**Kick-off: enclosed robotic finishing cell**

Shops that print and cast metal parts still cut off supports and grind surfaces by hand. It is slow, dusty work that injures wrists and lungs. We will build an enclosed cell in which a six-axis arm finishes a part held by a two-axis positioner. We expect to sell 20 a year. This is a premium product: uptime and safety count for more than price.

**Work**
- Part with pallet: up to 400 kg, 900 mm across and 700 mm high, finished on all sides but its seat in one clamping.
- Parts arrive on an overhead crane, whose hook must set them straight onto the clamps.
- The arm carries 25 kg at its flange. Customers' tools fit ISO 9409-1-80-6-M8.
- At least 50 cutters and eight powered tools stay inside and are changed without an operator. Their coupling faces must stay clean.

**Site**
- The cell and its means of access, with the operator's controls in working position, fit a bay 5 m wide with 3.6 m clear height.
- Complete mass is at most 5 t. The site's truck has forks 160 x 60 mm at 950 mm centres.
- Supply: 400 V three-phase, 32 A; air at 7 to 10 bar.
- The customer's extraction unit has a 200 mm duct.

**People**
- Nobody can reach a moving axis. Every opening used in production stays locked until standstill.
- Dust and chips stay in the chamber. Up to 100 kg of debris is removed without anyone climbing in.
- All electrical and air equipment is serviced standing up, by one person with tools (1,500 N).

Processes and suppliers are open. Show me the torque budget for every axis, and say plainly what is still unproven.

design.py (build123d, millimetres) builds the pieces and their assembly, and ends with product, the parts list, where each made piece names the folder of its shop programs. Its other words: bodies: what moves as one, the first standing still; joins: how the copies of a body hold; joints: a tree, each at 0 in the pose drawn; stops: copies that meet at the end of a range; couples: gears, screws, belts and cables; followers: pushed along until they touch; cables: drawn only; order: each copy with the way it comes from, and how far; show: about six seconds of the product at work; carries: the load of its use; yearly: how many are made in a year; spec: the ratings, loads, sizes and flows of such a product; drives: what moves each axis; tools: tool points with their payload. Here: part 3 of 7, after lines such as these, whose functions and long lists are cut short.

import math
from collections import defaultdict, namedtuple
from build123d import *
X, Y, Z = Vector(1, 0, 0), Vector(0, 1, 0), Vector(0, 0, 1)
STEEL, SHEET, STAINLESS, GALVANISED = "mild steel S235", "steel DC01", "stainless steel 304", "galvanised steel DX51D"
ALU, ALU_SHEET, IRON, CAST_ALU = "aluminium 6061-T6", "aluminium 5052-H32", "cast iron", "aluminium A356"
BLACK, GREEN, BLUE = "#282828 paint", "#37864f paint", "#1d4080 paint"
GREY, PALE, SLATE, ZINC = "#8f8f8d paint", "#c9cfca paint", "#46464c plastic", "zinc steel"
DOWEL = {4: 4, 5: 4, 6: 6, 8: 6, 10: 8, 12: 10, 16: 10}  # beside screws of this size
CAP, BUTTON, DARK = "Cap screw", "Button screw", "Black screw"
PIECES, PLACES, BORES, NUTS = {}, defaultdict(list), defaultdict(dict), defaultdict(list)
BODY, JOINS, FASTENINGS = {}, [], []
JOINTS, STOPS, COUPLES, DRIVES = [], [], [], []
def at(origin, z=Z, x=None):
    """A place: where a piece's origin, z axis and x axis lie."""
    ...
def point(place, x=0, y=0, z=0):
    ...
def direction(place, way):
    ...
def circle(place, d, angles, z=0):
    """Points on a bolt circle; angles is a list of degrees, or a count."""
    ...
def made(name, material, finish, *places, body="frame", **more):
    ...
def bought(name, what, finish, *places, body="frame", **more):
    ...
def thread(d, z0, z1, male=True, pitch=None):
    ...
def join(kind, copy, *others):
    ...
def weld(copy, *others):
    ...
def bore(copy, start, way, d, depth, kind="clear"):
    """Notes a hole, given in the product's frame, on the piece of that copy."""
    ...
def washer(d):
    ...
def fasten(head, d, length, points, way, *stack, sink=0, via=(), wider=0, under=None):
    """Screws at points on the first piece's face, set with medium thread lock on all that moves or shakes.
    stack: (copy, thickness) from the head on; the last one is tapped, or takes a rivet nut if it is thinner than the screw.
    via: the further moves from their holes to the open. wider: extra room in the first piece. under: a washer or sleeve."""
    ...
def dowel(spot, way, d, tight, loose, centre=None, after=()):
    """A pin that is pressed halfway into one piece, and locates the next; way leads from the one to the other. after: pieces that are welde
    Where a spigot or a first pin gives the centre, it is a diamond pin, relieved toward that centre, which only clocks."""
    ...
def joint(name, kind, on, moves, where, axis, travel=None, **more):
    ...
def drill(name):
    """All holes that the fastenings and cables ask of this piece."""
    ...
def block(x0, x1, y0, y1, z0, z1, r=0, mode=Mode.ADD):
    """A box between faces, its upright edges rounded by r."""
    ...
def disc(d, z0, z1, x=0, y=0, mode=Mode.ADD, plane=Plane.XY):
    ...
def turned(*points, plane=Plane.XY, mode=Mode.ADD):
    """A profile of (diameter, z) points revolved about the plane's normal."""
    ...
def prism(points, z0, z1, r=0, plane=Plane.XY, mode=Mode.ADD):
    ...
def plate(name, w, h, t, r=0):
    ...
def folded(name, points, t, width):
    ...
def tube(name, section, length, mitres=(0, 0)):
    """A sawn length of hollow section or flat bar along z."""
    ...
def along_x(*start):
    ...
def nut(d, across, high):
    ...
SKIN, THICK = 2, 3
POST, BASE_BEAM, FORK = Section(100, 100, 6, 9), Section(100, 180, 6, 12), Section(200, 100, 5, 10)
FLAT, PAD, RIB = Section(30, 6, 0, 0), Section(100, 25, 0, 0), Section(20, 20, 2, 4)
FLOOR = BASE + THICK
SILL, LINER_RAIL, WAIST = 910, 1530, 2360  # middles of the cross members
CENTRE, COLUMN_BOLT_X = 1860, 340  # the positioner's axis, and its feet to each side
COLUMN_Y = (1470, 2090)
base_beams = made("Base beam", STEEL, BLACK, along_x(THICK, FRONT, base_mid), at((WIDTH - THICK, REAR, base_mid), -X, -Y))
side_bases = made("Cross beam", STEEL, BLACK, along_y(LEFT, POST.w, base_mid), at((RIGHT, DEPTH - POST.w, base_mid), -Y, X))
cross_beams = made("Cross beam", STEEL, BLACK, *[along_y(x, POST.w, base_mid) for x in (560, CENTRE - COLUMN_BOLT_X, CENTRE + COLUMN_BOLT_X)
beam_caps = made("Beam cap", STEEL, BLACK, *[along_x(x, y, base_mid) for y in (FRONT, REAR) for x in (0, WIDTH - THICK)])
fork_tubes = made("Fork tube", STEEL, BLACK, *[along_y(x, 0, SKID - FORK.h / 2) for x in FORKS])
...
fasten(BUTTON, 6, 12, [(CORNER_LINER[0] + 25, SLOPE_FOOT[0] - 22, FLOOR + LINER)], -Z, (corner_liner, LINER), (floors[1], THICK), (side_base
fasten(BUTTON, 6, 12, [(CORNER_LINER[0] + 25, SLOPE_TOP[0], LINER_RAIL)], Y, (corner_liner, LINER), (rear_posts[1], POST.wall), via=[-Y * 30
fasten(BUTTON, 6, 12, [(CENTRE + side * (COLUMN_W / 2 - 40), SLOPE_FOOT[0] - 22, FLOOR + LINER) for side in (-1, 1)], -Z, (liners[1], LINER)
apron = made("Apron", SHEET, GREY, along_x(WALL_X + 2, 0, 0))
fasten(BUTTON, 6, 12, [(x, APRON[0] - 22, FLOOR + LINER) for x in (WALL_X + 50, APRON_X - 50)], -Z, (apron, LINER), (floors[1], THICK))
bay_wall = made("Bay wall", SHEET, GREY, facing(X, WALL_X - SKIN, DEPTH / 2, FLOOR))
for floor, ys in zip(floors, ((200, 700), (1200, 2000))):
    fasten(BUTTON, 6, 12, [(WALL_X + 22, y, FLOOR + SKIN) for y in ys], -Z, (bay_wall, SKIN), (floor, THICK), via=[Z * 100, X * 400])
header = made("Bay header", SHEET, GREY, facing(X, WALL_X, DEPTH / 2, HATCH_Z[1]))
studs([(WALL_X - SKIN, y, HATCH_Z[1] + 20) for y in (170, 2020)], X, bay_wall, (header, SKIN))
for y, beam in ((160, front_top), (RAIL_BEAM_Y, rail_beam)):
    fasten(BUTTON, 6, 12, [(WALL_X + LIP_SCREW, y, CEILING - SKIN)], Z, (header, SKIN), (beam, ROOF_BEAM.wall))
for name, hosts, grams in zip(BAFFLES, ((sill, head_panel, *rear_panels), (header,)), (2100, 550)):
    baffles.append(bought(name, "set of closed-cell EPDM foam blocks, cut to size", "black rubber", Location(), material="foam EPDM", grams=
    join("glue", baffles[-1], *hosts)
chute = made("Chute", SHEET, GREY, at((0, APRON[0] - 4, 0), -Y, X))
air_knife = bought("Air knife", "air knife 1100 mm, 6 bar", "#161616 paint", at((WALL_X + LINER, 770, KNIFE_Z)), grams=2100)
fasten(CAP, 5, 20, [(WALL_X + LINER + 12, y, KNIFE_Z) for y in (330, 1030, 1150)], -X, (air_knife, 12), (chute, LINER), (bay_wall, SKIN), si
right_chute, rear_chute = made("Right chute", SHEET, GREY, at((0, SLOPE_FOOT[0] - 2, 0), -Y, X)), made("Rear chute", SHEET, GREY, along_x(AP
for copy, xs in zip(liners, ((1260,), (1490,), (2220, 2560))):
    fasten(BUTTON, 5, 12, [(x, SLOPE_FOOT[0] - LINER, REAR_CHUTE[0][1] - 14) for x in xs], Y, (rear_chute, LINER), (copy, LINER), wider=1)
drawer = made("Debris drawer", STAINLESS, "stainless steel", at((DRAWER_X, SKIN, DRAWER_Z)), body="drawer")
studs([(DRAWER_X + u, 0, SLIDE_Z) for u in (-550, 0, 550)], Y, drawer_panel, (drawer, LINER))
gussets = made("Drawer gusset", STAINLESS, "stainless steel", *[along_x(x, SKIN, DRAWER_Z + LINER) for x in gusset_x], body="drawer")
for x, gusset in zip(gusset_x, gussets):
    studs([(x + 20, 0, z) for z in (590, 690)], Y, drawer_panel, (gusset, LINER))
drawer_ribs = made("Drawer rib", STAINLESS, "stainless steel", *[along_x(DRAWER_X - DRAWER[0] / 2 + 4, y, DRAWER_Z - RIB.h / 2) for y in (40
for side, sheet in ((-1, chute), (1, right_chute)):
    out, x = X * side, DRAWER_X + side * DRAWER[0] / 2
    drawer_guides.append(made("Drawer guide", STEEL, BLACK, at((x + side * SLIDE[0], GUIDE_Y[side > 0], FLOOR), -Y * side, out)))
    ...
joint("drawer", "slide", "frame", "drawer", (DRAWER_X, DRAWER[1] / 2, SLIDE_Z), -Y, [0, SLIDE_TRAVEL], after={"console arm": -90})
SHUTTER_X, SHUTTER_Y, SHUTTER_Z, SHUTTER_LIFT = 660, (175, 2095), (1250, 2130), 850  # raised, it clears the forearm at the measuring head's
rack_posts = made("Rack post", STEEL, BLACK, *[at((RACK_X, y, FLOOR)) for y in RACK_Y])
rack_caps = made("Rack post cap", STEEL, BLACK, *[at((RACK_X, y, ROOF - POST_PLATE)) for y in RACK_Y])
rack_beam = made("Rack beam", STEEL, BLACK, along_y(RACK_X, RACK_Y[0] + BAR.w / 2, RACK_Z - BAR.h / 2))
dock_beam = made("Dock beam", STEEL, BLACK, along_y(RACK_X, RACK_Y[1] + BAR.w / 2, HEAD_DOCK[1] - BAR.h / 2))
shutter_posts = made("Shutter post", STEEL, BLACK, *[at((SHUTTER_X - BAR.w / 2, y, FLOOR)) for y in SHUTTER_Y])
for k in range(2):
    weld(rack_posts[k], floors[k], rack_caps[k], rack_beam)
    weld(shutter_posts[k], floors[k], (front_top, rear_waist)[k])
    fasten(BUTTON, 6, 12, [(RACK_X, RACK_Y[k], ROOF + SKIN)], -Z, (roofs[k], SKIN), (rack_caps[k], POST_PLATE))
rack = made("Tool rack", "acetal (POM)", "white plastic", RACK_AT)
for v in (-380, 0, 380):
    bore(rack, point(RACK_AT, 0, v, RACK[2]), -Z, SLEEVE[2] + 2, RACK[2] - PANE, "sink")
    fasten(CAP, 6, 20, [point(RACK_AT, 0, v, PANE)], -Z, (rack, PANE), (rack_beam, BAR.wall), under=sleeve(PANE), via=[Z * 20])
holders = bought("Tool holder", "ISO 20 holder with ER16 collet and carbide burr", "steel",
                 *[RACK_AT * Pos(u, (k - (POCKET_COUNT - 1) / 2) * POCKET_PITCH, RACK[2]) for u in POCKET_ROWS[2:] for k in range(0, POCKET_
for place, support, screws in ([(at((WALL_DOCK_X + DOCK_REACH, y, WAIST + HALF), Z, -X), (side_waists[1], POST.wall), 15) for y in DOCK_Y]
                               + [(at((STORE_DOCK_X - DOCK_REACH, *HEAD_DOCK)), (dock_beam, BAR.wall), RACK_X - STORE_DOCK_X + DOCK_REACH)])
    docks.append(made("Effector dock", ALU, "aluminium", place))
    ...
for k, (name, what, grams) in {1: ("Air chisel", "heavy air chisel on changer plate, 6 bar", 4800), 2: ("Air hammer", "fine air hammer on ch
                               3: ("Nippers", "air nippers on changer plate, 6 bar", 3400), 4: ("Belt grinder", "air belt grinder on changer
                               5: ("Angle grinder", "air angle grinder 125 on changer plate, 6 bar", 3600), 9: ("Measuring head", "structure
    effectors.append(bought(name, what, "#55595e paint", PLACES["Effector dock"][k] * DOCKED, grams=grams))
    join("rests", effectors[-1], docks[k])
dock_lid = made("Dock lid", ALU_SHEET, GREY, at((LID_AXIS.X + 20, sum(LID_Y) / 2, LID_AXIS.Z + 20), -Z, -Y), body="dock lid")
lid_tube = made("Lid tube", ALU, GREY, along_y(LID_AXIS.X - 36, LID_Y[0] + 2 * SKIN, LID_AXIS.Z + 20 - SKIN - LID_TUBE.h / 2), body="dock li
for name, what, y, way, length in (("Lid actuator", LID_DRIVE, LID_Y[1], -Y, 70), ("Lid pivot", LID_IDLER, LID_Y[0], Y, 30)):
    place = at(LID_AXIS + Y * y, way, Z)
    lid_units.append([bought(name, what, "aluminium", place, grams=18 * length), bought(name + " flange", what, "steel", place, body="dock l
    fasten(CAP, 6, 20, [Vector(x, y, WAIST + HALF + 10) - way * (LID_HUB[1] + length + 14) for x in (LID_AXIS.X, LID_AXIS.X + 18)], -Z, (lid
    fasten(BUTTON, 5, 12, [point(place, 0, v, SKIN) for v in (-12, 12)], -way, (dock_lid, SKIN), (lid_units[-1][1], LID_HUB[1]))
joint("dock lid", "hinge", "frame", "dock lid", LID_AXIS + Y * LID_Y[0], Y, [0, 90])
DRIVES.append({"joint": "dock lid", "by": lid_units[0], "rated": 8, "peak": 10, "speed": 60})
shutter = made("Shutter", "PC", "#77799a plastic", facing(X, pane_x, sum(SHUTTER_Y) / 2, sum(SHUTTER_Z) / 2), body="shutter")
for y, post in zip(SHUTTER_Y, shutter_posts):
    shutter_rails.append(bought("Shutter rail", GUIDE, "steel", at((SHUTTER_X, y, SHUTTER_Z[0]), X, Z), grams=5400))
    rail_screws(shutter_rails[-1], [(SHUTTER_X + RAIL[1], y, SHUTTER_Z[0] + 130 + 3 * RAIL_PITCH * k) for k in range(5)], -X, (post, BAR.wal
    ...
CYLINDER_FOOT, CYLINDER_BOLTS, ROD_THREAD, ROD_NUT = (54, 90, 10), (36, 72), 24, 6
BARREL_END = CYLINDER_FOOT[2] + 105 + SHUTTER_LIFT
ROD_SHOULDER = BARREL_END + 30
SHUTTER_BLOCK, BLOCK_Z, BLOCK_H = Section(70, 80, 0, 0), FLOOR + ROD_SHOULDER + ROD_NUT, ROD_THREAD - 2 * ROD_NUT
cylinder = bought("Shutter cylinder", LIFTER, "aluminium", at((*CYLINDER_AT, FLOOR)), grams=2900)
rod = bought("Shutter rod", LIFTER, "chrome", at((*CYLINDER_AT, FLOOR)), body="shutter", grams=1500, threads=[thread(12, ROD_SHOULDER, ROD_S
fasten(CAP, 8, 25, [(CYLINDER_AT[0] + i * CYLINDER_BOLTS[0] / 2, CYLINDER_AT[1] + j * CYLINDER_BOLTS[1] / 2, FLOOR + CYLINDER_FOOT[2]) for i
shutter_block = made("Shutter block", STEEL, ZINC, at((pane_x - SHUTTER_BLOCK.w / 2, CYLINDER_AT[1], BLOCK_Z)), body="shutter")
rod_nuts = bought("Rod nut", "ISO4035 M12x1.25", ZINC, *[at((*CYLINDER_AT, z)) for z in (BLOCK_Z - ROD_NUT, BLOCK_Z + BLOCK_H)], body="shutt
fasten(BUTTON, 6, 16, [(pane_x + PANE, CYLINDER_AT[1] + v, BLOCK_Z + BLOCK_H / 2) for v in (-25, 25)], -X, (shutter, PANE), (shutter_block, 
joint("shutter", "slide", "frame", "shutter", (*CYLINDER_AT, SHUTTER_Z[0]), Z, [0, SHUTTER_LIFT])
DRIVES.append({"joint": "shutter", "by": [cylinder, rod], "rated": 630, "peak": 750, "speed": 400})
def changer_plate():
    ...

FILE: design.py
def make_nippers():
    with BuildPart() as part:
        changer_plate()
        turned((0, -24), (58, -24), (58, -140), (46, -150), (0, -150))
        for side in (-1, 1):
            prism([(side * 1, -150), (side * 20, -150), (side * 24, -190), (side * 8, -228), (side * 4, -190)], -6, 6, plane=Plane.XZ)
    return part.part


def make_belt_grinder():
    with BuildPart() as part:
        changer_plate()
        block(-30, 30, -35, 35, -100, -24, 8)
        prism([(-26, -100), (26, -100), (8, -240), (-8, -240)], -10, 10, 6, Plane.XZ)
    return part.part


def make_angle_grinder():
    with BuildPart() as part:
        changer_plate()
        turned((0, -24), (54, -24), (54, -150), (62, -155), (62, -205), (0, -205))
        disc(16, 0, 48, 0, -180, plane=Plane.YZ)
        disc(125, 48, 53, 0, -180, plane=Plane.YZ)
    return part.part


def make_measuring_head():
    with BuildPart() as part:
        changer_plate()
        block(-100, 100, -35, 35, -100, -24, 12)
        for x in (-70, 0, 70):
            disc(34, -112, -100, x)
    return part.part


def make_shutter():
    return plate("Shutter", SHUTTER_Y[1] - SHUTTER_Y[0] + 46, SHUTTER_Z[1] - SHUTTER_Z[0], PANE, 10)


def make_shutter_rail():
    return profile_rail("Shutter rail", 1700)


PISTON = (50, 25)  # its lowest place, and its height


def make_shutter_cylinder():
    (side, length, foot), top = CYLINDER_FOOT, sum(PISTON) + SHUTTER_LIFT
    with BuildPart() as part:
        block(-side / 2, side / 2, -side / 2, side / 2, 0, BARREL_END, 7)
        block(-side / 2, side / 2, -length / 2, length / 2, 0, foot, 4)
        disc(35, BARREL_END, BARREL_END + 20)
        disc(40, PISTON[0], top, mode=Mode.SUBTRACT)
        disc(16.1, top, ROD_SHOULDER, mode=Mode.SUBTRACT)
        drill("Shutter cylinder")
    return part.part


def make_shutter_rod():
    end = ROD_SHOULDER + ROD_THREAD
    with BuildPart() as part:
        turned((0, PISTON[0]), (39.9, PISTON[0]), (39.9, sum(PISTON)), (16, sum(PISTON)), (16, ROD_SHOULDER), (12, ROD_SHOULDER), (12, end), (0, end))
    return part.part


def make_rod_nut():
    return nut(12, 18, ROD_NUT)


def make_shutter_block():
    return tube("Shutter block", SHUTTER_BLOCK, BLOCK_H)

# A joint's frame has z along its axis, toward the output, and z = 0 where the reducer's case seats on its link.
# Case and output are centred by their spigots and clocked by diamond pins, and each has a slot: at the axis's zero a 6 mm key goes into both, and the encoder is set.
# The output's pin is pressed into its link, on the bench, and slides into the reducer: no press force passes the main bearings.

Motor = namedtuple("Motor", "name what frame length circle screw pilot shaft reach grams")
LARGE_SERVO = Motor("Large motor", "AC servo motor 130 mm, 3 kW, 14.3 N m, 5000 rpm, 400 V, with 24 V brake 20 N m and absolute encoder", 130, 260, 145, 8, 110, 24, 28, 15000)
MIDDLE_SERVO = Motor("Axis motor", "AC servo motor 100 mm, 2 kW, 8 N m, 6000 rpm, 400 V, with 24 V brake 10 N m and absolute encoder", 100, 215, 115, 8, 95, 19, 26, 7500)
SMALL_SERVO = Motor("Wrist motor", "AC servo motor 60 mm, 400 W, 1.3 N m, 6000 rpm, with 24 V brake 1.5 N m, absolute encoder and flying lead with keyed 15 mm plug", 60, 124, 70, 4, 50, 14, 25, 1700)
FLANGE_SERVO = Motor("Flange motor", "AC servo motor 60 mm, 200 W, 0.8 N m, 6000 rpm, with 24 V brake 1.3 N m, absolute encoder and flying lead with keyed 15 mm plug", 60, 104, 70, 4, 50, 11, 20, 1300)

# case: flange diameter, thickness, bolt circle, screw, count. spigot: diameter, length. output: diameter, height, bolt circle, screw, pilot.
Reducer = namedtuple("Reducer", "name what ratio case spigot output bore offset motor grams")
TILT_GEAR = Reducer("Tilt reducer", "hollow cycloidal reducer 400 mm, 220:1, 3100 N m, with angular-contact main bearings and lip seal", 220, (400, 25, 372, 12, 12), (340, 90), (300, 42, 200, 16, 90), 70, 105, LARGE_SERVO, 68000)
HOLLOW_GEAR = Reducer("Hollow reducer", "hollow cycloidal reducer 310 mm, 150:1, 1200 N m, with angular-contact main bearings and lip seal", 150, (310, 20, 286, 10, 8), (264, 50), (230, 35, 190, 12, 90), 52, 76, MIDDLE_SERVO, 23000)
SHOULDER_GEAR = Reducer("Shoulder reducer", "cycloidal reducer 244 mm, 141:1, 1600 N m, with angular-contact main bearings and lip seal", 141, (244, 20, 224, 10, 12), (200, 62), (176, 45, 136, 12, 70), 0, 0, LARGE_SERVO, 22000)
ELBOW_GEAR = Reducer("Elbow reducer", "cycloidal reducer 190 mm, 121:1, 784 N m, with angular-contact main bearings and lip seal", 121, (190, 20, 172, 8, 12), (150, 62), (134, 45, 100, 10, 50), 0, 0, MIDDLE_SERVO, 9300)
ROLL_GEAR = Reducer("Roll reducer", "cycloidal reducer 145 mm, 81:1, 167 N m, with angular-contact main bearings for 880 N m of tilt and lip seal", 81, (145, 10, 128, 6, 12), (110, 34), (100, 26, 60, 8, 30), 0, 0, SMALL_SERVO, 4700)
FLANGE_GEAR = Reducer("Flange reducer", "strain wave gearbox size 20, 50:1, with crossed roller bearing and lip seal", 50, (102, 10, 92, 4, 8), (80, 24), (70, 24, 37, 5, 20), 0, 0, FLANGE_SERVO, 1300)
PILOT, KEY, ZERO_SLOT = 5, 1.5, 6
PINION_START, PINION_WALL, PINION_PLAY, PINION_LEAD_IN = 4, 7, 0.02, 0.5  # start: from the motor's flange
SET_SCREW = (4, 8)


def motor_flange(m):
    return round(m.frame / 10)


def servo(m, place, body, rotor_body):
    """Stator, brake, encoder and rotor of one motor; place lies on its flange, z along its shaft."""
    stator = bought(m.name, m.what, "#1b1b1d paint", place, body=body, grams=round(0.6 * m.grams))
    brake = bought(m.name + " brake", m.what, "blackened steel", place, body=body, grams=round(0.15 * m.grams))
    encoder = bought(m.name + " encoder", m.what, "#8c1c18 plastic", place, body=body, grams=round(0.05 * m.grams))
    rotor = bought(m.name + " rotor", m.what, "steel", place, body=rotor_body, grams=round(0.2 * m.grams))
    return [stator, rotor, brake, encoder]


def motor_screws(m, place, stator, seat):
    length = {4: 12, 8: 25}[m.screw]
    fasten(CAP, m.screw, length, circle(place, m.circle, 4, -motor_flange(m)), direction(place, Z), (stator, motor_flange(m)), seat)


def shaft_screw(hub, place, shaft, outside, z):
    """A set screw with thread lock, a quarter turn from the key, that holds a hub along its shaft."""
    d, length = SET_SCREW
    bore(hub, point(place, 0, outside / 2, z), direction(place, -Y), d, (outside - shaft) / 2 + 1, "tap")
    return bought("Set screw", f"ISO4026 M{d}x{length}", "blackened steel", place * at((0, shaft / 2 + length, z), Y), body=BODY[hub])


def servo_axis(name, gear, place, on, moves, housing, link, travel, rated, peak, speed, flip=1, angles=8, sink=0, clock=0, under=None, welded=()):
    """Reducer, motor and screws of one axis. housing and link: (copy, wall) that case and output are screwed to. welded: the rest of the link's weldment."""
    way, (_, flange_h, case_circle, case_screw, count), (_, out_h, out_circle, out_screw, _) = direction(place, Z), gear.case, gear.output
    rotor_body, motor_place = name + " rotor", place * Pos(gear.offset, 0, -gear.spigot[1]) * Rot(0, 0, clock)
    case = bought(gear.name + " case", gear.what, "blackened steel", place, body=on, grams=round(0.45 * gear.grams))
    output = bought(gear.name + " output", gear.what, "steel", place, body=moves, grams=round(0.54 * gear.grams))
    pinion = bought(gear.name + " input", gear.what, "steel", motor_place, body=rotor_body, grams=round((gear.motor.shaft + 7) * (gear.motor.reach - 3) / 6))
    motor = servo(gear.motor, motor_place, on, rotor_body)
    # The pinion slides onto the key until it meets the shaft's end; the key carries the torque.
    set_screw = shaft_screw(pinion, motor_place, gear.motor.shaft, gear.motor.shaft + 2 * PINION_WALL, (PINION_START + gear.motor.reach) / 2)
    motor_screws(gear.motor, motor_place, motor[0], (case, gear.motor.reach + 1))
    fasten(CAP, case_screw, screw_length(flange_h, case_screw), circle(place, case_circle, count, flange_h), -way, (case, flange_h), housing)
    fasten(CAP, out_screw, screw_length(link[1] - sink + (under.high if under else 0), out_screw), circle(place, out_circle, angles, out_h + link[1]), -way, link, (output, out_h + 15), sink=sink, under=under)
    dowel(point(place, case_circle / 2), -way, DOWEL[case_screw], case, housing[0], place.position)
    dowel(point(place, -out_circle / 2, 0, out_h), -way, DOWEL[out_screw], link[0], output, place.position, welded)
    joint(name, "hinge", on, moves, point(place, z=out_h / 2), way * flip, travel)
    joint(rotor_body, "hinge", on, rotor_body, motor_place.position, way * flip)
    COUPLES.append({"follows": rotor_body, "drive": name, "ratio": gear.ratio * (-1 if "strain" in gear.what else 1), "between": [pinion, output], "unit": True})
    DRIVES.append({"joint": name, "by": motor[:2], "rated": rated, "peak": peak, "speed": speed, "brake": True})
    return {"reducer": [case, output], "motor": motor, "pinion": pinion, "set screw": set_screw, "way": way, "side": direction(motor_place, Y), "socket": motor_place * at(socket(gear.motor), Y)}


def screw_length(grip, d):
    return next(length for length in (20, 25, 30, 35, 40, 45) if length >= grip + 1.2 * d)


def motor_lengths(m):
    """Where stator and brake end."""
    return -round(0.65 * m.length), -round(0.86 * m.length)


def socket(m):
    """The mouth of the keyed socket that takes power, brake and encoder in one plug; on the wrist's motors, where their lead comes out."""
    return 0, m.frame / 2 + 4, -round(0.365 * m.length)


def keyed_shaft(d, z0, z1, mode=Mode.ADD, start=None):
    disc(d, z0, z1, mode=mode)
    block(0, d / 2 + KEY, -d / 7, d / 7, start or z0, z1, mode=mode)


def stator(m):
    back, _ = motor_lengths(m)
    with BuildPart() as part:
        block(-m.frame / 2, m.frame / 2, -m.frame / 2, m.frame / 2, -motor_flange(m), 0, round(m.frame / 7))
        disc(m.frame - 4, back, -motor_flange(m))
        disc(m.pilot, 0, 3)
        disc(round(m.frame / 4), 0, socket(m)[1], socket(m)[2], plane=Plane((0, 0, 0), Z, Y))
        disc(m.shaft + 4.04, back, 3, mode=Mode.SUBTRACT)
        disc(0.6 * m.frame + 1, back + 8, -motor_flange(m) - 2, mode=Mode.SUBTRACT)
        drill(m.name)
    return part.part


def rotor(m):
    back, brake_end = motor_lengths(m)
    with BuildPart() as part:
        disc(m.shaft + 4, brake_end, 3)
        disc(0.6 * m.frame, back + 8.1, -motor_flange(m) - 2.1)
        keyed_shaft(m.shaft, 3, m.reach, start=6)
    return part.part


def brake(m):
    back, brake_end = motor_lengths(m)
    with BuildPart() as part:
        disc(m.frame - 8, brake_end, back)
        disc(m.shaft + 5, brake_end, back, mode=Mode.SUBTRACT)
    return part.part


def encoder(m):
    _, brake_end = motor_lengths(m)
    with BuildPart() as part:
        disc(0.8 * m.frame, -m.length, brake_end)
        chamfer(part.edges().sort_by(Axis.Z)[0], 3)
        disc(m.shaft + 8, brake_end - 4, brake_end, mode=Mode.SUBTRACT)
    return part.part

def output_profile(gear, play):
    d, floor = gear.output[0] + 2 * play, gear.motor.reach + 1.05 - gear.spigot[1] - play
    return [(0, floor), (d, floor), (d, 2 - play), (d + 6, 2 - play), (d + 6, 7 + play), (d, 7 + play), (d, gear.output[1]), (0, gear.output[1])]


def zero_slot(d0, d1, z0, z1):
    block(-ZERO_SLOT / 2, ZERO_SLOT / 2, d0 / 2, d1 / 2 + 1, z0, z1, mode=Mode.SUBTRACT)


def reducer_case(gear):
    (d, high, *_), (spigot, deep), m = gear.case, gear.spigot, gear.motor
    with BuildPart() as part:
        seat = spigot - (0.1 if spigot >= 200 else 0.04)
        turned((0, -deep), (spigot - 2, -deep), (seat, 1 - deep), (seat, 0), (d, 0), (d, high), (0, high))
        turned(*output_profile(gear, 0.03), mode=Mode.SUBTRACT)
        disc(m.pilot + 0.02, -deep, 3.5 - deep, gear.offset, mode=Mode.SUBTRACT)
        disc(m.shaft + 2 * SET_SCREW[1] + 2, -deep, m.reach + 2 - deep, gear.offset, mode=Mode.SUBTRACT)
        if gear.bore:
            disc(gear.bore, -deep, 0, mode=Mode.SUBTRACT)
        zero_slot(gear.output[0] - 2, d, high - 2, high)
        drill(gear.name + " case")
    return part.part


def reducer_output(gear):
    high, pilot = gear.output[1], gear.output[4] - 0.02
    with BuildPart() as part:
        turned(*output_profile(gear, 0))
        turned((0, high), (pilot, high), (pilot, high + PILOT - 1), (pilot - 2, high + PILOT), (0, high + PILOT))
        if gear.bore:
            disc(gear.bore, -gear.spigot[1], high + PILOT, mode=Mode.SUBTRACT)
        zero_slot(gear.output[0] - 8, gear.output[0], gear.case[1] - 2, high - 2)
        drill(gear.name + " output")
    return part.part


def reducer_input(gear):
    m = gear.motor
    with BuildPart() as part:
        disc(m.shaft + 2 * PINION_WALL, PINION_START, m.reach + 1)
        keyed_shaft(m.shaft + PINION_PLAY, PINION_START, m.reach, Mode.SUBTRACT)
        turned((0, PINION_START), (m.shaft + 2 * PINION_LEAD_IN, PINION_START), (m.shaft, PINION_START + PINION_LEAD_IN), (0, PINION_START + PINION_LEAD_IN), mode=Mode.SUBTRACT)
        drill(gear.name + " input")
    return part.part


def make_large_motor():
    return stator(LARGE_SERVO)


def make_large_motor_rotor():
    return rotor(LARGE_SERVO)


def make_large_motor_brake():
    return brake(LARGE_SERVO)


def make_large_motor_encoder():
    return encoder(LARGE_SERVO)


def make_axis_motor():
    return stator(MIDDLE_SERVO)


def make_axis_motor_rotor():
    return rotor(MIDDLE_SERVO)


def make_axis_motor_brake():
    return brake(MIDDLE_SERVO)


def make_axis_motor_encoder():
    return encoder(MIDDLE_SERVO)


def make_wrist_motor():
    return stator(SMALL_SERVO)


def make_wrist_motor_rotor():
    return rotor(SMALL_SERVO)


def make_wrist_motor_brake():
    return brake(SMALL_SERVO)


def make_wrist_motor_encoder():
    return encoder(SMALL_SERVO)


def make_flange_motor():
    return stator(FLANGE_SERVO)


def make_flange_motor_rotor():
    return rotor(FLANGE_SERVO)


def make_flange_motor_brake():
    return brake(FLANGE_SERVO)


def make_flange_motor_encoder():
    return encoder(FLANGE_SERVO)


def make_tilt_reducer_case():
    return reducer_case(TILT_GEAR)


def make_tilt_reducer_output():
    return reducer_output(TILT_GEAR)


def make_tilt_reducer_input():
    return reducer_input(TILT_GEAR)


def make_hollow_reducer_case():
    return reducer_case(HOLLOW_GEAR)


def make_hollow_reducer_output():
    return reducer_output(HOLLOW_GEAR)


def make_hollow_reducer_input():
    return reducer_input(HOLLOW_GEAR)


def make_shoulder_reducer_case():
    return reducer_case(SHOULDER_GEAR)


def make_shoulder_reducer_output():
    return reducer_output(SHOULDER_GEAR)


def make_shoulder_reducer_input():
    return reducer_input(SHOULDER_GEAR)


def make_elbow_reducer_case():
    return reducer_case(ELBOW_GEAR)


def make_elbow_reducer_output():
    return reducer_output(ELBOW_GEAR)


def make_elbow_reducer_input():
    return reducer_input(ELBOW_GEAR)


def make_roll_reducer_case():
    return reducer_case(ROLL_GEAR)


def make_roll_reducer_output():
    return reducer_output(ROLL_GEAR)


def make_roll_reducer_input():
    return reducer_input(ROLL_GEAR)


def make_flange_reducer_case():
    return reducer_case(FLANGE_GEAR)


def make_flange_reducer_output():
    return reducer_output(FLANGE_GEAR)


def make_flange_reducer_input():
    return reducer_input(FLANGE_GEAR)


# ================================================================ two-axis positioner: welded column, tilting cradle, table

PLATE, WEB = 25, 10
# After welding, the seats of both reducers and of the arm are faced to these diameters
FACED, TOOLING_D, SEAT_FACES = 1, 6.6, {"Column front": TILT_GEAR.case[0] + 4, "Column top": 484, "Cradle back": TILT_GEAR.output[0] + 4, "Cradle deck": HOLLOW_GEAR.case[0] + 4}
SEAT_TOOLING = {"Column front": ((250, -330), (250, -700), (250, 170)), "Column top": ((240, -250), (240, 250)), "Cradle back": ((180, 60), (160, -200)), "Cradle deck": ((182, 0), (130, 220))}
COLUMN_FOOT, COLUMN_TOP, TILT_Z = FLOOR + PAD.h, 1440, 1210
COLUMN_H, COLUMN_D = COLUMN_TOP - COLUMN_FOOT - 2 * PLATE, COLUMN_Y[1] - COLUMN_Y[0]
TOP_PLATE, TOP_PLATE_Y, ARM_Y, ARM_WELL = (COLUMN_W + 30, 654), 1773, 1750, 280
TABLE_Y, TABLE_Z, TABLE = 720, 972, (524, 40)
LEG_Y, DECK_Z = COLUMN_Y[0] + 2 * FACED - TILT_GEAR.output[1], TABLE_Z - TABLE[1] - HOLLOW_GEAR.output[1] + FACED
LEG, CRADLE_W, CRADLE_BOTTOM, CRADLE_NOSE, HUB_RECESS = (490, 205, 200), 400, 610, (555, 660), 280  # LEG: width, height over the axis, corner radius
CRADLE_BACK_Z, GUARD, CABLE_WAY = CRADLE_BOTTOM + 60, (590, 340, 20), (1880, 560)
CHUCK, CHUCK_CIRCLE, CHUCK_ANGLES, CHUCK_PAIR, CHUCK_SPIGOT, VALVE_R = (80, 55), 440, (-90, 30, 150), 42, (25, 5), 72
AIR_WAY, AIR_HOLE, UNION_ROOM, UNION = (6, 18), 12, 20, (30, 24, -40)  # grooves under the table: width, depth; union: hub, stem, its lower end
CHUCK_SPOTS = [(a, CHUCK_CIRCLE / 2) for a in CHUCK_ANGLES] + [(a, CHUCK_PAIR) for a in (0, 180)]

inside_z, column_mid = COLUMN_FOOT + PLATE, sum(COLUMN_Y) / 2
column_foot = made("Column foot", STEEL, BLUE, at((CENTRE, column_mid, COLUMN_FOOT)))
column_front = made("Column front", STEEL, BLUE, at((CENTRE, COLUMN_Y[0] + PLATE, TILT_Z), -Y, X))
column_sides = made("Column side", STEEL, BLUE, *[along_x(x, column_mid + PLATE / 2, inside_z + COLUMN_H / 2) for x in (CENTRE - COLUMN_W / 2, CENTRE + COLUMN_W / 2 - WEB)])
column_back = made("Column back", STEEL, BLUE, at((CENTRE, COLUMN_Y[1], inside_z + COLUMN_H / 2), -Y, X))
column_top = made("Column top", STEEL, BLUE, at((CENTRE, TOP_PLATE_Y, COLUMN_TOP - PLATE)))
for side in column_sides:
    weld(side, column_foot, column_front, column_back, column_top)
weld(column_front, column_foot, column_top)
for side, pad in zip((-1, 1), column_pads):
    fasten(CAP, 16, 45, [(CENTRE + side * COLUMN_BOLT_X, column_mid + v, inside_z) for v in (-230, 0, 230)], -Z, (column_foot, PLATE), (pad, PAD.h))
    dowel(Vector(CENTRE + side * COLUMN_BOLT_X, column_mid + side * 115, inside_z - PLATE), -Z, 8, column_foot, pad, Vector(CENTRE, column_mid) if side > 0 else None)
# A hood bridges the slot between the column's top and the liner rail
HOOD_X, HOOD_LAP = (CENTRE - TOP_PLATE[0] / 2, CENTRE + TOP_PLATE[0] / 2), 30
column_hood = made("Column hood", SHEET, GREY, along_x(HOOD_X[0], 0, 0))
fasten(BUTTON, 6, 12, [(x, SLOPE_TOP[0], LINER_RAIL) for x in (HOOD_X[0] + 25, HOOD_X[1] - 25)], Y, (column_hood, LINER), (liner_rail, POST.wall))
join("glue", sealant, column_hood)

TILT = at((CENTRE, COLUMN_Y[0] + FACED, TILT_Z), -Y, -Z)
TURN = at((CENTRE, TABLE_Y, DECK_Z - FACED), Z, Y)
cradle_back = made("Cradle back", STEEL, BLUE, at((CENTRE, LEG_Y, TILT_Z), -Y, X), body="cradle")
cradle_face = made("Cradle face", STEEL, BLUE, at((CENTRE, LEG_Y - PLATE, TILT_Z), -Y, X), body="cradle")
cradle_deck = made("Cradle deck", STEEL, BLUE, at((CENTRE, TABLE_Y, DECK_Z - PLATE)), body="cradle")
cradle_cheeks = made("Cradle cheek", STEEL, BLUE, *[along_x(x, 0, 0) for x in (CENTRE - CRADLE_W / 2 + 20, CENTRE + CRADLE_W / 2 - 20 - WEB)], body="cradle")
NOSE = (5, 130)  # thickness, height
cradle_nose = made("Cradle nose", STEEL, BLUE, at((CENTRE, 0, DECK_Z - PLATE - NOSE[1])), body="cradle")
weld(cradle_back, cradle_face, cradle_deck, *cradle_cheeks)
weld(cradle_deck, cradle_face, cradle_nose, *cradle_cheeks)
weld(cradle_nose, *cradle_cheeks)
for name, spots in SEAT_TOOLING.items():
    for x, y in spots:
        for side in (-1, 1):
            bore(name + "-1", point(PLACES[name][0], side * x, y), direction(PLACES[name][0], Z), TOOLING_D, PLATE)
top_plugs = bought("Blanking plug", "ribbed rubber plug for a hole of 6.6", "black rubber", *[at(point(PLACES["Column top"][0], side * x, y, PLATE), -Z) for x, y in SEAT_TOOLING["Column top"] for side in (-1, 1)], material="rubber EPDM", grams=0.3)
join("press", column_top, *top_plugs)
table = made("Table", ALU, "#5a5d60 anodised aluminium", TURN * Pos(0, 0, HOLLOW_GEAR.output[1]), body="table")
tilt = servo_axis("tilt", TILT_GEAR, TILT, "frame", "cradle", (column_front, PLATE - FACED), (cradle_back, PLATE - FACED), [-180, 180], 2500, 6200, 50, angles=10,
                  welded=(cradle_face, cradle_deck, cradle_nose, *cradle_cheeks))
turn = servo_axis("table", HOLLOW_GEAR, TURN, "cradle", "table", (cradle_deck, PLATE - FACED), (table, TABLE[1]), [-360, 360], 960, 2880, 70, sink=15)
table_guard = made("Table guard", ALU, "#6b6e6e paint", at((CENTRE, TABLE_Y, DECK_Z)), body="cradle")
fasten(CAP, 8, 30, circle(TURN, 400, (0, 40, -40), FACED + GUARD[2]), -Z, (table_guard, GUARD[2]), (cradle_deck, PLATE))
TABLE_AT, chucks = PLACES["Table"][0], []
for place in [TABLE_AT * Rot(0, 0, a) * Pos(r, 0, TABLE[1]) for a, r in CHUCK_SPOTS]:
    chucks.append(bought("Zero-point chuck", "zero-point chuck 80 mm with cover and seating nozzle, spring locked, 6 bar to open", "stainless steel", place, body="table", grams=1300))
    fasten(CAP, 6, 20, circle(place, 64, (90, 270), 10), -Z, (chucks[-1], 10), (table, TABLE[1]))
    bore(table, place.position, -Z, *CHUCK_SPIGOT, "sink")
    bore(table, place.position, -Z, AIR_HOLE, TABLE[1])
air_block = bought("Clamp air valve", "air valve for zero-point chucks, 6 bar", "chrome", at(point(TABLE_AT, 0, -VALVE_R, TABLE[1])), body="table", grams=300, threads=[thread(12, 0, -14)])
bore(table, point(TABLE_AT, 0, -VALVE_R, TABLE[1]), -Z, 12, TABLE[1], "tap")
# The union's stem stands still with its hose while the table turns; it is drawn in one piece with its hub
union = bought("Rotary union", "rotary union for air, two passages, 10 bar, M12 stud, outlets for 4 mm hose", "brass", TABLE_AT, body="table", grams=250, threads=[thread(12, UNION_ROOM, UNION_ROOM + 14)])
bore(table, point(TABLE_AT, z=TABLE[1]), -Z, 12, TABLE[1] - UNION_ROOM, "tap")
# One box blows through the chucks' seating nozzles and feels a pallet shut them; the other sees that the opening pressure is off.
table_sensors = []
for angle in (190, 228):
    place = TURN * Rot(0, 0, angle) * Pos(262, 0, FACED)
    table_sensors.append(bought("Pallet sensor", "air-gap and pressure switch box 24 V", "#3a3a3c plastic", place, body="cradle", grams=250))
    fasten(BUTTON, 6, 45, [point(place, 0, v, -40) for v in (-35, 35)], Z, (table_sensors[-1], 40), (table_guard, GUARD[2]), sink=5)
setters = []
for y in (1585, 1830):
    setters.append(bought("Tool setter", "tool setting probe 24 V on arm", "#9a9a98 paint", at((CENTRE - COLUMN_W / 2, y, COLUMN_TOP - 70), -X, -Y), grams=600))
    fasten(CAP, 6, 20, [(CENTRE - COLUMN_W / 2 - 10, y + v, COLUMN_TOP - 70) for v in (-28, 28)], X, (setters[-1], 10), (column_sides[0], WEB), via=[-X * 30])


def make_column_foot():
    with BuildPart() as part:
        block(-COLUMN_BOLT_X - 40, COLUMN_BOLT_X + 40, -COLUMN_D / 2, COLUMN_D / 2, 0, PLATE, 10)
        block(-150, 150, -190, 190, 0, PLATE, 40, Mode.SUBTRACT)
        drill("Column foot")
    return part.part


def faced(name, blank, z, y=0):
    """A wall with its seat faced on the side at z, and its holes."""
    with BuildPart() as part:
        add(blank)
        disc(SEAT_FACES[name], z - FACED, z + FACED, 0, y, Mode.SUBTRACT)
        drill(name)
    return part.part


def column_front_blank(opening):
    with BuildPart() as part:
        block(-COLUMN_W / 2, COLUMN_W / 2, inside_z - TILT_Z, COLUMN_TOP - PLATE - TILT_Z, 0, PLATE)
        disc(opening, 0, PLATE, mode=Mode.SUBTRACT)
    return part.part

def make_column_front():
    return faced("Column front", column_front_blank(TILT_GEAR.spigot[0]), PLATE)


def make_column_side():
    with BuildPart() as part:
        block(-(COLUMN_D - PLATE) / 2, (COLUMN_D - PLATE) / 2, -COLUMN_H / 2, COLUMN_H / 2, 0, WEB)
        disc(170, 0, WEB, CABLE_WAY[0] - column_mid - PLATE / 2, CABLE_WAY[1] - inside_z - COLUMN_H / 2, Mode.SUBTRACT)
        drill("Column side")
    return part.part


def make_column_back():
    with BuildPart() as part:
        block(WEB - COLUMN_W / 2, COLUMN_W / 2 - WEB, -COLUMN_H / 2, COLUMN_H / 2, 0, WEB)
        block(-190, 190, -400, 420, 0, WEB, 60, Mode.SUBTRACT)
    return part.part


def column_top_blank():
    with BuildPart() as part:
        block(-TOP_PLATE[0] / 2, TOP_PLATE[0] / 2, -TOP_PLATE[1] / 2, TOP_PLATE[1] / 2, 0, PLATE, 15)
        disc(ARM_WELL, 0, PLATE, 0, ARM_Y - TOP_PLATE_Y, Mode.SUBTRACT)
    return part.part


def make_column_top():
    return faced("Column top", column_top_blank(), PLATE, ARM_Y - TOP_PLATE_Y)


def make_column_hood():
    return folded("Column hood", [(TOP_PLATE_Y + TOP_PLATE[1] / 2 - HOOD_LAP, COLUMN_TOP), (LINER_LINE[4][0], COLUMN_TOP), LINER_LINE[4]], LINER, TOP_PLATE[0])


def cradle_leg(bottom, opening):
    w, top, r = LEG
    deck = DECK_Z - TILT_Z
    with BuildPart() as part:
        with BuildSketch() as outline:
            lower = [(CRADLE_W / 2, bottom - TILT_Z)] if bottom < DECK_Z else []
            half = [*lower, (CRADLE_W / 2, deck), (w / 2, -40), (w / 2, top)]
            Polygon(*half, *[(-x, y) for x, y in half[::-1]], align=None)
            fillet(outline.vertices().group_by(Axis.Y)[-1], r)
            Circle(opening / 2, mode=Mode.SUBTRACT)
            if lower:
                with Locations((0, (deck - 70) / 2)):
                    SlotCenterToCenter(70 - deck, 30, 90, mode=Mode.SUBTRACT)  # cable way
        extrude(amount=PLATE)
    return part.part


def make_cradle_back():
    return faced("Cradle back", cradle_leg(CRADLE_BACK_Z, TILT_GEAR.output[4]), 0)


def make_cradle_face():
    return cradle_leg(DECK_Z, HUB_RECESS)


def cradle_deck_blank(opening):
    with BuildPart() as part:
        with BuildSketch():
            Circle(CRADLE_W / 2)
            Rectangle(CRADLE_W, LEG_Y - PLATE - TABLE_Y, align=(Align.CENTER, Align.MIN))
            Circle(opening / 2, mode=Mode.SUBTRACT)
        extrude(amount=PLATE)
    return part.part


def make_cradle_deck():
    return faced("Cradle deck", cradle_deck_blank(HOLLOW_GEAR.spigot[0]), PLATE)


def make_cradle_cheek():
    top, back = DECK_Z - PLATE, LEG_Y - PLATE
    with BuildPart() as part:
        prism([(CRADLE_NOSE[1], top), (CRADLE_NOSE[1], top - NOSE[1]), (TABLE_Y + 20, CRADLE_BOTTOM), (TABLE_Y + 220, CRADLE_BOTTOM), (back, CRADLE_BOTTOM + 70), (back, top)], 0, WEB)
    return part.part


def make_cradle_nose():
    (front, back), side = CRADLE_NOSE, CRADLE_W / 2 - 20
    return folded("Cradle nose", [(-side, back), (-side, back - 30), (-100, front), (100, front), (side, back - 30), (side, back)], *NOSE)


def air_ways():
    """The grooves in which hoses run to the outer chucks."""
    with BuildSketch() as grooves:
        with PolarLocations(CHUCK_CIRCLE / 4 + 20, len(CHUCK_ANGLES), CHUCK_ANGLES[0]):
            SlotCenterToCenter(CHUCK_CIRCLE / 2 - 40, AIR_WAY[0])
    return grooves.sketch


def make_table():
    d, high = TABLE
    with BuildPart() as part:
        disc(d, 0, high)
        chamfer(part.edges().filter_by(GeomType.CIRCLE).sort_by(Axis.Z)[-1], 3)
        disc(HOLLOW_GEAR.output[4], 0, UNION_ROOM, mode=Mode.SUBTRACT)
        extrude(air_ways(), AIR_WAY[1], mode=Mode.SUBTRACT)
        drill("Table")
    return part.part


def make_rotary_union():
    hub, stem, end = UNION
    with BuildPart() as part:
        turned((0, end), (stem, end), (stem, 0), (hub, 0), (hub, UNION_ROOM), (12, UNION_ROOM), (12, UNION_ROOM + 14), (0, UNION_ROOM + 14))
    return part.part


def make_table_guard():
    with BuildPart() as part:
        disc(GUARD[0], 0, GUARD[2])
        disc(GUARD[1], 0, GUARD[2], mode=Mode.SUBTRACT)
        drill("Table guard")
    return part.part


def make_zero_point_chuck():
    (d, high), (spigot, deep) = CHUCK, CHUCK_SPIGOT
    with BuildPart() as part:
        turned((0, 0.5 - deep), (spigot - 0.02, 0.5 - deep), (spigot - 0.02, 0), (d, 0), (d, 10), (50, 10), (50, high - 8), (d - 4, high - 8), (d - 4, high - 2), (d - 8, high), (0, high))
        for y in (-32, 32):
            disc(13, 20, high, 0, y, Mode.SUBTRACT)
        drill("Zero-point chuck")
    return part.part


def make_clamp_air_valve():
    with BuildPart() as part:
        turned((0, -14), (12, -14), (12, 0), (30, 0), (30, 42), (24, 48), (0, 48))  # 7 under the chucks' faces
        disc(12, 0, 34, 0, 30, plane=Plane.YZ)
    return part.part


def make_pallet_sensor():
    with BuildPart() as part:
        block(-22, 22, -48, 48, -40, 0, 4)
        drill("Pallet sensor")
    return part.part


def make_tool_setter():
    with BuildPart() as part:
        block(-38, 38, -20, 20, 0, 10, 4)
        block(-15, 15, 0, 20, 10, 60)
        block(-15, 15, 20, 75, 40, 60)
        block(-15, 15, 60, 75, 60, 115)
        drill("Tool setter")
    return part.part


# In the frames of its links x points ahead, y along the shoulder's axis and z up.

ARM_FOOT, ARM_BOLTS, ARM_BASE = (360, 25, 35), 300, (320, 135, 14)  # foot: side, height, corner; base: diameter, height, wall
SHOULDER_OUT, SHOULDER_UP, LOWER_ARM, ELBOW_OFFSET, FOREARM, WRIST = 150, 500, 760, 200, 800, 100
DRAFT = math.tan(math.radians(2))
BOSS_HALF = 30  # turret and elbow, from the parting to each machined face
TURRET, TURRET_PAD, TURRET_BOSS, TURRET_WINDOW = (360, 36), (236, 2), 262, (70, 80)  # disc: diameter, height at its rim
TURRET_CREST = (130, 42, 14)
TURRET_NECK = [(20, -55, 168, 124), (100, -15, 205, 98), (170, 22, 240, 72), (240, 38, 262, 56), (330, 40, 260, 50)]  # z, x from, x to, thickness
TURRET_ROOM = [(-25, -34, 34, 62), (22, -35, 35, 64), (48, -26, 140, 84), (100, -1, 190, 72), (165, 36, 220, 48), (182, 52, 210, 36)]
ARM_HALF, ARM_FLOOR = 60, 20
ARM_ENDS = ((0, 214, 172, SHOULDER_GEAR), (LOWER_ARM, 176, 134, ELBOW_GEAR))  # z, outside, cup, reducer
ARM_ROWS = [(30, -96, 96, 106), (200, -84, 88, 104), (400, -70, 76, 98), (580, -68, 72, 96), (735, -78, 78, 100)]
ARM_ROOM = [(40, -62, 62, 66), (200, -75, 79, 86), (400, -62, 68, 82), (580, -60, 64, 78), (730, -48, 48, 66)]
ELBOW_BOSS, ELBOW_BARREL = 204, (148, -80, 110)  # barrel: diameter, rear and front face
ELBOW_NECK = [(0, -92, 92, 48), (100, -70, 88, 46), (150, -66, 92, 52), (175, -68, 96, 60)]
ADAPTER, ADAPTER_SPIGOT, ADAPTER_PLAY, ADAPTER_CIRCLE = (140, 20), (80, 3), 0.08, 120
FORE_START = ELBOW_BARREL[2] + ROLL_GEAR.output[1] + ADAPTER[1]
FORE_FLANGE, FORE_WALL, FORK_HALF, FORK_R, FORK_SLOT, BELT_SPAN = 16, 7, 72, 66, (58, 186), 240  # the slot lets sensor and changer bend 150 degrees
FORE_ROWS = [(FORE_START + 8, 96, 96), (260, 94, 94), (370, 104, 102), (470, 124, 114), (550, 136, 122)]  # x, width, height
FORE_COLLAR, MOTOR_ROOM, SIDE_WAY = (106, 5, 14), (98, 555), (24, 585)  # collar: diameter, length, end of its blend; the others: diameter, x
WRIST_SIDE, WRIST_R, WRIST_REAR, TOOL_FLANGE = 110, 12, 72, (100, 14)
FLANGE_DOWEL, DOWEL_ANGLE = 8, 30  # ISO 9409-1-80
WRIST_BORES, FLANGE_RECESS = (25, 36.98, 32), (50, 7)  # the J5 gear's pilot, the bearing's seat (37 N7), the cable way
WRIST_FRONT = WRIST - TOOL_FLANGE[1] - FLANGE_GEAR.output[1]
PULLEY, BELT_WIDTH, BELT_Y = 38.2, 9, FORK_HALF + 34  # 24 teeth of 5 mm pitch
BEND_CASE, BEND_CIRCLE, BEND_OUT_CIRCLE, BEND_SPIGOT, BEND_HIGH, WAVE_GENERATOR = (120, 10), 110, 76, 98, 30, 61
COVER_DEPTH, COVER_WALL, COVER_SCREWS, COVER_SOCKETS = 52, 3, [(x, z) for x in (-180, -75) for z in (-54, 54)], (-145, -110)
TRUNNION, TRUNNION_CIRCLE = (56, 5, 25, 20), 44

# Tooling holes, by which the castings are screwed to the mill's table: two bolt circles, and (x, z) along y.
BASE_TOOLING, TURRET_TOOLING = 280, 326
TOOLING = {"Turret": [(62, 192), (218, 192), (70, 150), (180, 150)], "Elbow housing": [(-34, 117), (12, 120), (58, 117)], "Lower arm": [(2, z) for z in (150, 300, 470, 630)], "Forearm": [(x, 0) for x in (230, 330, 470)]}
PLUG_SEATS = (47, 48, 61)  # from the forearm's middle to the plug in each of its tooling holes

ARM = at((CENTRE, ARM_Y, COLUMN_TOP - FACED), Z, -Y)
TURRET_AT = ARM * Pos(0, 0, ARM_BASE[1] + HOLLOW_GEAR.output[1])
TURRET_UP = SHOULDER_UP - ARM_BASE[1] - HOLLOW_GEAR.output[1]
SHOULDER = ARM * Pos(SHOULDER_OUT, 0, SHOULDER_UP)
ELBOW = SHOULDER * Pos(0, 0, LOWER_ARM)
FORE = ELBOW * Pos(0, 0, ELBOW_OFFSET)
HAND = FORE * Pos(FOREARM, 0, 0) * at((0, 0, 0), -Z, X)  # z leaves the tool flange; it hangs straight down
ARM_MID = BOSS_HALF + SHOULDER_GEAR.output[1] + ARM_HALF
ahead, across = direction(ARM, X), direction(ARM, Y)

arm_base = made("Arm base", IRON, BLUE, ARM)
turret = made("Turret", IRON, BLUE, TURRET_AT, body="turret")
lower_arm = made("Lower arm", CAST_ALU, BLUE, SHOULDER * Pos(0, ARM_MID, 0), body="lower arm")
elbow = made("Elbow housing", IRON, BLUE, ELBOW, body="elbow")
adapter = made("Forearm adapter", "steel C45", BLUE, FORE * along_x(FORE_START - ADAPTER[1], 0, 0), body="forearm")
forearm = made("Forearm", CAST_ALU, BLUE, FORE, body="forearm")
wrist = made("Wrist housing", ALU, BLUE, HAND, body="wrist")
tool_flange = made("Tool flange", "steel C45", "blackened steel", HAND * Pos(0, 0, WRIST - TOOL_FLANGE[1]), body="flange")
fasten(CAP, 16, 45, circle(ARM, ARM_BOLTS * math.sqrt(2), 4, ARM_FOOT[1] + 1), -Z, (arm_base, ARM_FOOT[1] + 1), (column_top, PLATE - FACED), sink=3)
for side in (-1, 1):
    dowel(point(ARM, 0, side * 165), -Z, 8, arm_base, column_top, ARM.position if side > 0 else None)
axes = [
    servo_axis("J1", HOLLOW_GEAR, ARM * at((0, 0, ARM_BASE[1]), Z, -X), "frame", "turret", (arm_base, 35), (turret, TURRET[1] + 10), [-180, 180], 960, 2880, 210,
               angles=sorted(side * a for side in (-1, 1) for a in (52.5, 67.5, 112.5, 127.5)), sink=21),
    servo_axis("J2", SHOULDER_GEAR, SHOULDER * at((0, BOSS_HALF, 0), Y, Z), "turret", "lower arm", (turret, 2 * BOSS_HALF), (lower_arm, ARM_FLOOR), [-105, 155], 1500, 3000, 210, clock=180, under=washer(12)),
    servo_axis("J3", ELBOW_GEAR, ELBOW * at((0, BOSS_HALF, 0), Y, Z), "elbow", "lower arm", (elbow, 2 * BOSS_HALF), (lower_arm, ARM_FLOOR), [-85, 160], 700, 1420, 260, flip=-1, under=washer(10)),
    servo_axis("J4", ROLL_GEAR, FORE * along_x(ELBOW_BARREL[2], 0, 0), "elbow", "forearm", (elbow, 30), (adapter, ADAPTER[1] + ADAPTER_SPIGOT[1]), [-200, 200], 80, 175, 400, sink=11, clock=90),
    servo_axis("J6", FLANGE_GEAR, HAND * Pos(0, 0, WRIST_FRONT), "wrist", "flange", (wrist, 30), (tool_flange, 7), [-360, 360], 32, 73, 700, angles=6)]
# The ranges are the arm's own; with a tool on, the controller keeps J5 where the tool and the hose pack's clamp clear the forearm.
# Two-channel position monitoring in the controller stops it and its tool 100 short of walls, doors, roof and column.
# At the elbow the reducer's case rides on the link that moves.
next(j for j in JOINTS if j["name"] == "J3").update(on="lower arm", moves="elbow")
for spot in circle(FORE * along_x(FORE_START, 0, 0), ADAPTER_CIRCLE, 8, FORE_FLANGE):
    fasten(CAP, 6, 25, [spot], -ahead, (forearm, FORE_FLANGE), (adapter, ADAPTER[1]))
dowel(point(FORE, FORE_START, 0, ADAPTER_CIRCLE / 2), ahead, 6, adapter, forearm, FORE.position)

arm_covers = []
for (z, outside, cup, _), name in zip(ARM_ENDS, ("Shoulder cover", "Elbow cover")):
    place = SHOULDER * at((0, ARM_MID + ARM_HALF, z), Y, Z)
    arm_covers.append(made(name, ALU_SHEET, BLUE, place, body="lower arm"))
    fasten(BUTTON, 5, 12, circle(place, (outside + cup) / 2, 4, SKIN), -across, (arm_covers[-1], SKIN), (lower_arm, 40))
rear_place = FORE * at((ELBOW_BARREL[1], 0, 0), -X, Y)
elbow_lid = made("Elbow lid", ALU_SHEET, BLUE, rear_place, body="elbow")
fasten(BUTTON, 5, 12, circle(rear_place, 116, 4, THICK), ahead, (elbow_lid, THICK), (elbow, 30))

def bulkhead_socket(host, place):
    """Takes a wrist motor's plug from inside, before the cover goes on, and the harness's from outside. Gives both mouths."""
    copy = bought("Bulkhead socket", "keyed bulkhead socket M22 for a hybrid servo cable, 400 V 8 A, IP67", ZINC, place, body=BODY[host], grams=35, threads=[thread(22, -THICK, -12)])
    way, ring_nut = direction(place, Z), button_nut(place * at((0, 0, -THICK), -Z), BODY[host])
    bore(host, place.position, -way, 22.5, THICK)
    FASTENINGS.extend((({host}, {"put": [copy], "from": way, "travel": 30}), ({copy}, {"put": [ring_nut], "from": -way, "travel": 25})))
    return place * Pos(0, 0, SOCKET[1]), place * at((0, 0, -SOCKET[1]), -Z)


def button_nut(place, body):
    return bought("Button nut", "ring nut M22 x 1.5", "black plastic", place, body=body, grams=3, threads=[thread(22, 0, 5, False)])


SOCKET = (17, 20)  # each barrel: diameter, length
wrist_sockets = {"J4": bulkhead_socket(elbow_lid, rear_place * Pos(-30, 0, THICK))}
lid_place = HAND * at((0, 0, -WRIST_REAR), -Z, X)
wrist_lid = made("Wrist lid", ALU_SHEET, BLUE, lid_place, body="wrist")
fasten(CAP, 4, 12, circle(lid_place, 104, 4, THICK), -Z, (wrist_lid, THICK), (wrist, 30))

# J5: the motor lies across the forearm and drives the strain wave gear by a toothed belt; a hollow trunnion carries the wrist's other side.
BEND_GEAR = "strain wave gear unit size 25, hat type, 80:1, with input shaft, crossed roller bearing and lip seal"
BEND, TRUNNION_AT = FORE * at((FOREARM, FORK_HALF, 0), Y, X), FORE * at((FOREARM, -FORK_HALF, 0), -Y, X)
BEND_DEEP, MOTOR_PLATE, MOTOR_SPACER = FORK_HALF - WRIST_SIDE / 2, (100, 88, 6), 20
BEND_MOTOR = BEND * Pos(-BELT_SPAN, 0, MOTOR_SPACER)
bend_case = bought("Bend reducer case", BEND_GEAR, "blackened steel", BEND, body="forearm", grams=700)
bend_output = bought("Bend reducer output", BEND_GEAR, "steel", BEND, body="wrist", grams=750)
bend_input = bought("Bend reducer input", BEND_GEAR, "steel", BEND * Rot(0, 0, 90), body="J5 input", grams=150)
fasten(CAP, 5, 20, circle(BEND, BEND_CIRCLE, 8, BEND_CASE[1]), -across, (bend_case, BEND_CASE[1]), (forearm, FORK_HALF - FORK_SLOT[0]))
# The output's screws pass outside the gear's flexspline, and go into the thick of the wrist.
fasten(CAP, 5, 35, circle(BEND, BEND_OUT_CIRCLE, [side + a for side in (0, 180) for a in (-36, -12, 12, 36)], BEND_HIGH), -across, (bend_output, BEND_HIGH + BEND_DEEP), (wrist, 30), sink=20)
dowel(point(BEND, BEND_CIRCLE / 2), -across, 4, bend_case, forearm, BEND.position)
dowel(point(BEND, BEND_OUT_CIRCLE / 2, 0, -BEND_DEEP), -across, 4, bend_output, wrist, BEND.position)
motor_spacer = made("Wrist motor spacer", ALU, "aluminium", BEND_MOTOR * Pos(0, 0, -MOTOR_SPACER), body="forearm")
motor_plate = made("Wrist motor plate", ALU, "aluminium", BEND_MOTOR, body="forearm")
bend_motor = servo(SMALL_SERVO, BEND_MOTOR * Rot(0, 0, 90), "forearm", "J5 rotor")
motor_screws(SMALL_SERVO, BEND_MOTOR, bend_motor[0], (motor_plate, MOTOR_PLATE[2]))
# The plate's holes are wide: it is drawn back to tension the belt.
fasten(CAP, 5, 35, [point(BEND_MOTOR, u, v, MOTOR_PLATE[2]) for u in (-40, 40) for v in (-32, 32)], -across, (motor_plate, MOTOR_PLATE[2]), (motor_spacer, MOTOR_SPACER), (forearm, 30), wider=2, under=washer(5))
# One pulley's flange lies inside the belt and the other's outside; each sits on its key, held by a set screw.
pulley_places = BEND_MOTOR * Rot(0, 0, 90) * at((0, 0, BELT_Y - FORK_HALF - MOTOR_SPACER + BELT_WIDTH + 2), -Z, X), BEND * Rot(0, 0, 90) * Pos(0, 0, BELT_Y - FORK_HALF)
pulleys, set_screws = [], []
for place, body in zip(pulley_places, ("J5 rotor", "J5 input")):
    pulleys.append(bought("Belt pulley", "toothed pulley 5M, 24 teeth, one flange, keyed bore 14", "aluminium", place, body=body, grams=30))
    set_screws.append(shaft_screw(pulleys[-1], place, SMALL_SERVO.shaft, PULLEY, BELT_WIDTH / 2 + 1))
belt = bought("Toothed belt", "toothed belt 600-5M-9", "black rubber", BEND * Pos(-BELT_SPAN / 2, 0, BELT_Y - FORK_HALF + 1), body="forearm", material="rubber", grams=20)
trunnion = made("Wrist trunnion", "steel C45", "blackened steel", TRUNNION_AT, body="forearm")
fasten(CAP, 4, 12, circle(TRUNNION_AT, TRUNNION_CIRCLE, 4, TRUNNION[1]), across, (trunnion, TRUNNION[1]), (forearm, FORK_HALF - FORK_SLOT[0]))
cable_bush = bought("Cable bush", "nylon flanged bush 20 x 30", "white plastic", TRUNNION_AT * at((0, 0, TRUNNION[1]), -Z, X), body="forearm", grams=2)
join("press", cable_bush, trunnion)
# The bearing's two contact seals shut the wrist against the dust in the fork's gap.
wrist_bearing = [bought(name, "BEARING 6805-2RS", "steel", TRUNNION_AT * Pos(0, 0, -BEND_DEEP - 7), body=body) for name, body in (("Wrist bearing outer ring", "wrist"), ("Wrist bearing inner ring", "forearm"))]
join("press", wrist_bearing[0], wrist)
# Covers, lids and reducer seats close on a bead of liquid gasket, which is left out
fork_covers = [made(name, "PA12", BLUE, place, body="forearm") for name, place in (("Fork cover", BEND), ("Cable cover", TRUNNION_AT))]
for name, x in zip(("J5", "J6"), COVER_SOCKETS):
    wrist_sockets[name] = bulkhead_socket(fork_covers[1], TRUNNION_AT * at((x, 2 - FORK_R, COVER_DEPTH / 2), -Y))
for place, cover in zip((BEND, TRUNNION_AT), fork_covers):
    fasten(CAP, 4, 40, [point(place, x, y, COVER_DEPTH) for x, y in COVER_SCREWS], -direction(place, Z), (cover, COVER_DEPTH), (forearm, 30), sink=20)
hole_plugs = bought("Blanking plug", "", "", *[FORE * at((x, side * half, 0), -Y * side, X) for (x, _), half in zip(TOOLING["Forearm"], PLUG_SEATS) for side in (-1, 1)], body="forearm")
for copy in hole_plugs:
    join("press", copy, forearm)
joint("J5", "hinge", "forearm", "wrist", HAND.position, -across, [-60, 240])
joint("J5 input", "hinge", "forearm", "J5 input", BEND.position, -across)
joint("J5 rotor", "hinge", "forearm", "J5 rotor", BEND_MOTOR.position, -across)
COUPLES += [{"follows": "J5 input", "drive": "J5", "ratio": -80, "between": [bend_input, bend_output], "unit": True}, {"follows": "J5 rotor", "drive": "J5 input", "between": pulleys, "belt": belt}]
DRIVES.append({"joint": "J5", "by": bend_motor[:2], "rated": 80, "peak": 175, "speed": 400, "brake": True})

# The wrist stack: force sensor, tool changer, and the spindle mounted side-on.
STACK_D, STACK_CIRCLE, SENSOR_H, MASTER_H, TOOL_PLATE_H, SPINDLE_PLATE = 104, 80, 38, 32, 24, (170, 130, 15)
NECK, NECK_CIRCLE = (82, 24), 62  # neck: what a dock's fork takes
SPINDLE_BODY, SPINDLE_FOOT, SPINDLE_SCREWS, SPINDLE_NOSE, SPINDLE_TAIL = (84, 90), (128, 160, 12), (130, 106), 170, 120  # nose and tail: from the changer's axis
SENSOR_SOCKET = (STACK_D / 2 + 12, 0, 8)
CHANGER, SPINDLE = "ball-lock tool changer 104 mm, 50 kg, fail-safe, with air and electric modules", "motor spindle 2.2 kW, 24000 rpm, 400 V, ISO 20 automatic tool change, with encoder"
SENSOR_AT = HAND * Pos(0, 0, WRIST)
MASTER_AT = SENSOR_AT * Pos(0, 0, SENSOR_H) * Rot(0, 0, 180)  # so that the burr points at the work with J6 in the middle of its range
PLATE_AT = MASTER_AT * Pos(0, 0, MASTER_H + TOOL_PLATE_H + NECK[1])
SPINDLE_AT = PLATE_AT * along_x(SPINDLE_NOSE, 0, SPINDLE_PLATE[2] + SPINDLE_BODY[1] / 2)  # on its nose
force_sensor = bought("Force sensor", "six-axis force and torque sensor 104 mm, 24 V, 1 kHz", "aluminium", SENSOR_AT, body="flange", grams=1100)
master = bought("Changer master", CHANGER, "#c4661f paint", MASTER_AT, body="flange", grams=950)
tool_plate = bought("Changer tool plate", CHANGER, "aluminium", MASTER_AT * Pos(0, 0, MASTER_H), body="flange", grams=480)
spindle_plate = made("Spindle plate", ALU, "aluminium", PLATE_AT, body="flange")
spindle = bought("Spindle", SPINDLE, "#b9bcc0 paint", SPINDLE_AT, body="flange", grams=5600)
spindle_shaft = bought("Spindle shaft", SPINDLE, "steel", SPINDLE_AT, body="spindle", grams=1400)
burr = bought("Tool holder", "", "steel", SPINDLE_AT * at((0, 0, 8), -Z, X), body="spindle")
join("press", burr, spindle_shaft)  # the drawbar's springs pull it into the taper, and air lets it go

dowel_spot = circle(SENSOR_AT, STACK_CIRCLE, [DOWEL_ANGLE])[0]
flange_dowel = bought(f"Dowel {FLANGE_DOWEL}x16", f"ISO2338 {FLANGE_DOWEL}x16", "steel", at(dowel_spot - Z * 6), body="flange")
bore(tool_flange, dowel_spot, Z, FLANGE_DOWEL, TOOL_FLANGE[1])
join("press", flange_dowel, tool_flange)
# The heads bear in the sensor's robot half, and pass its measuring half with play.
fasten(CAP, 8, 25, circle(SENSOR_AT, STACK_CIRCLE, range(0, 360, 60), SENSOR_H), Z, (force_sensor, SENSOR_H), (tool_flange, TOOL_FLANGE[1]), sink=24)
fasten(CAP, 8, 30, circle(MASTER_AT, STACK_CIRCLE, 6, MASTER_H), Z, (master, MASTER_H), (force_sensor, SENSOR_H), sink=12, via=[-Z * 25])
fasten(CAP, 8, 25, circle(PLATE_AT, NECK_CIRCLE, 4, SPINDLE_PLATE[2]), Z, (spindle_plate, SPINDLE_PLATE[2]), (tool_plate, TOOL_PLATE_H + NECK[1]), sink=9)
# The spindle's foot lies on the plate. Two pins on each side of the plate keep the tool point where it was measured.
fasten(CAP, 8, 25, [point(PLATE_AT, u * SPINDLE_SCREWS[0] / 2, v * SPINDLE_SCREWS[1] / 2, SPINDLE_PLATE[2] + SPINDLE_FOOT[2]) for u in (-1, 1) for v in (-1, 1)], Z, (spindle, SPINDLE_FOOT[2]), (spindle_plate, SPINDLE_PLATE[2]))
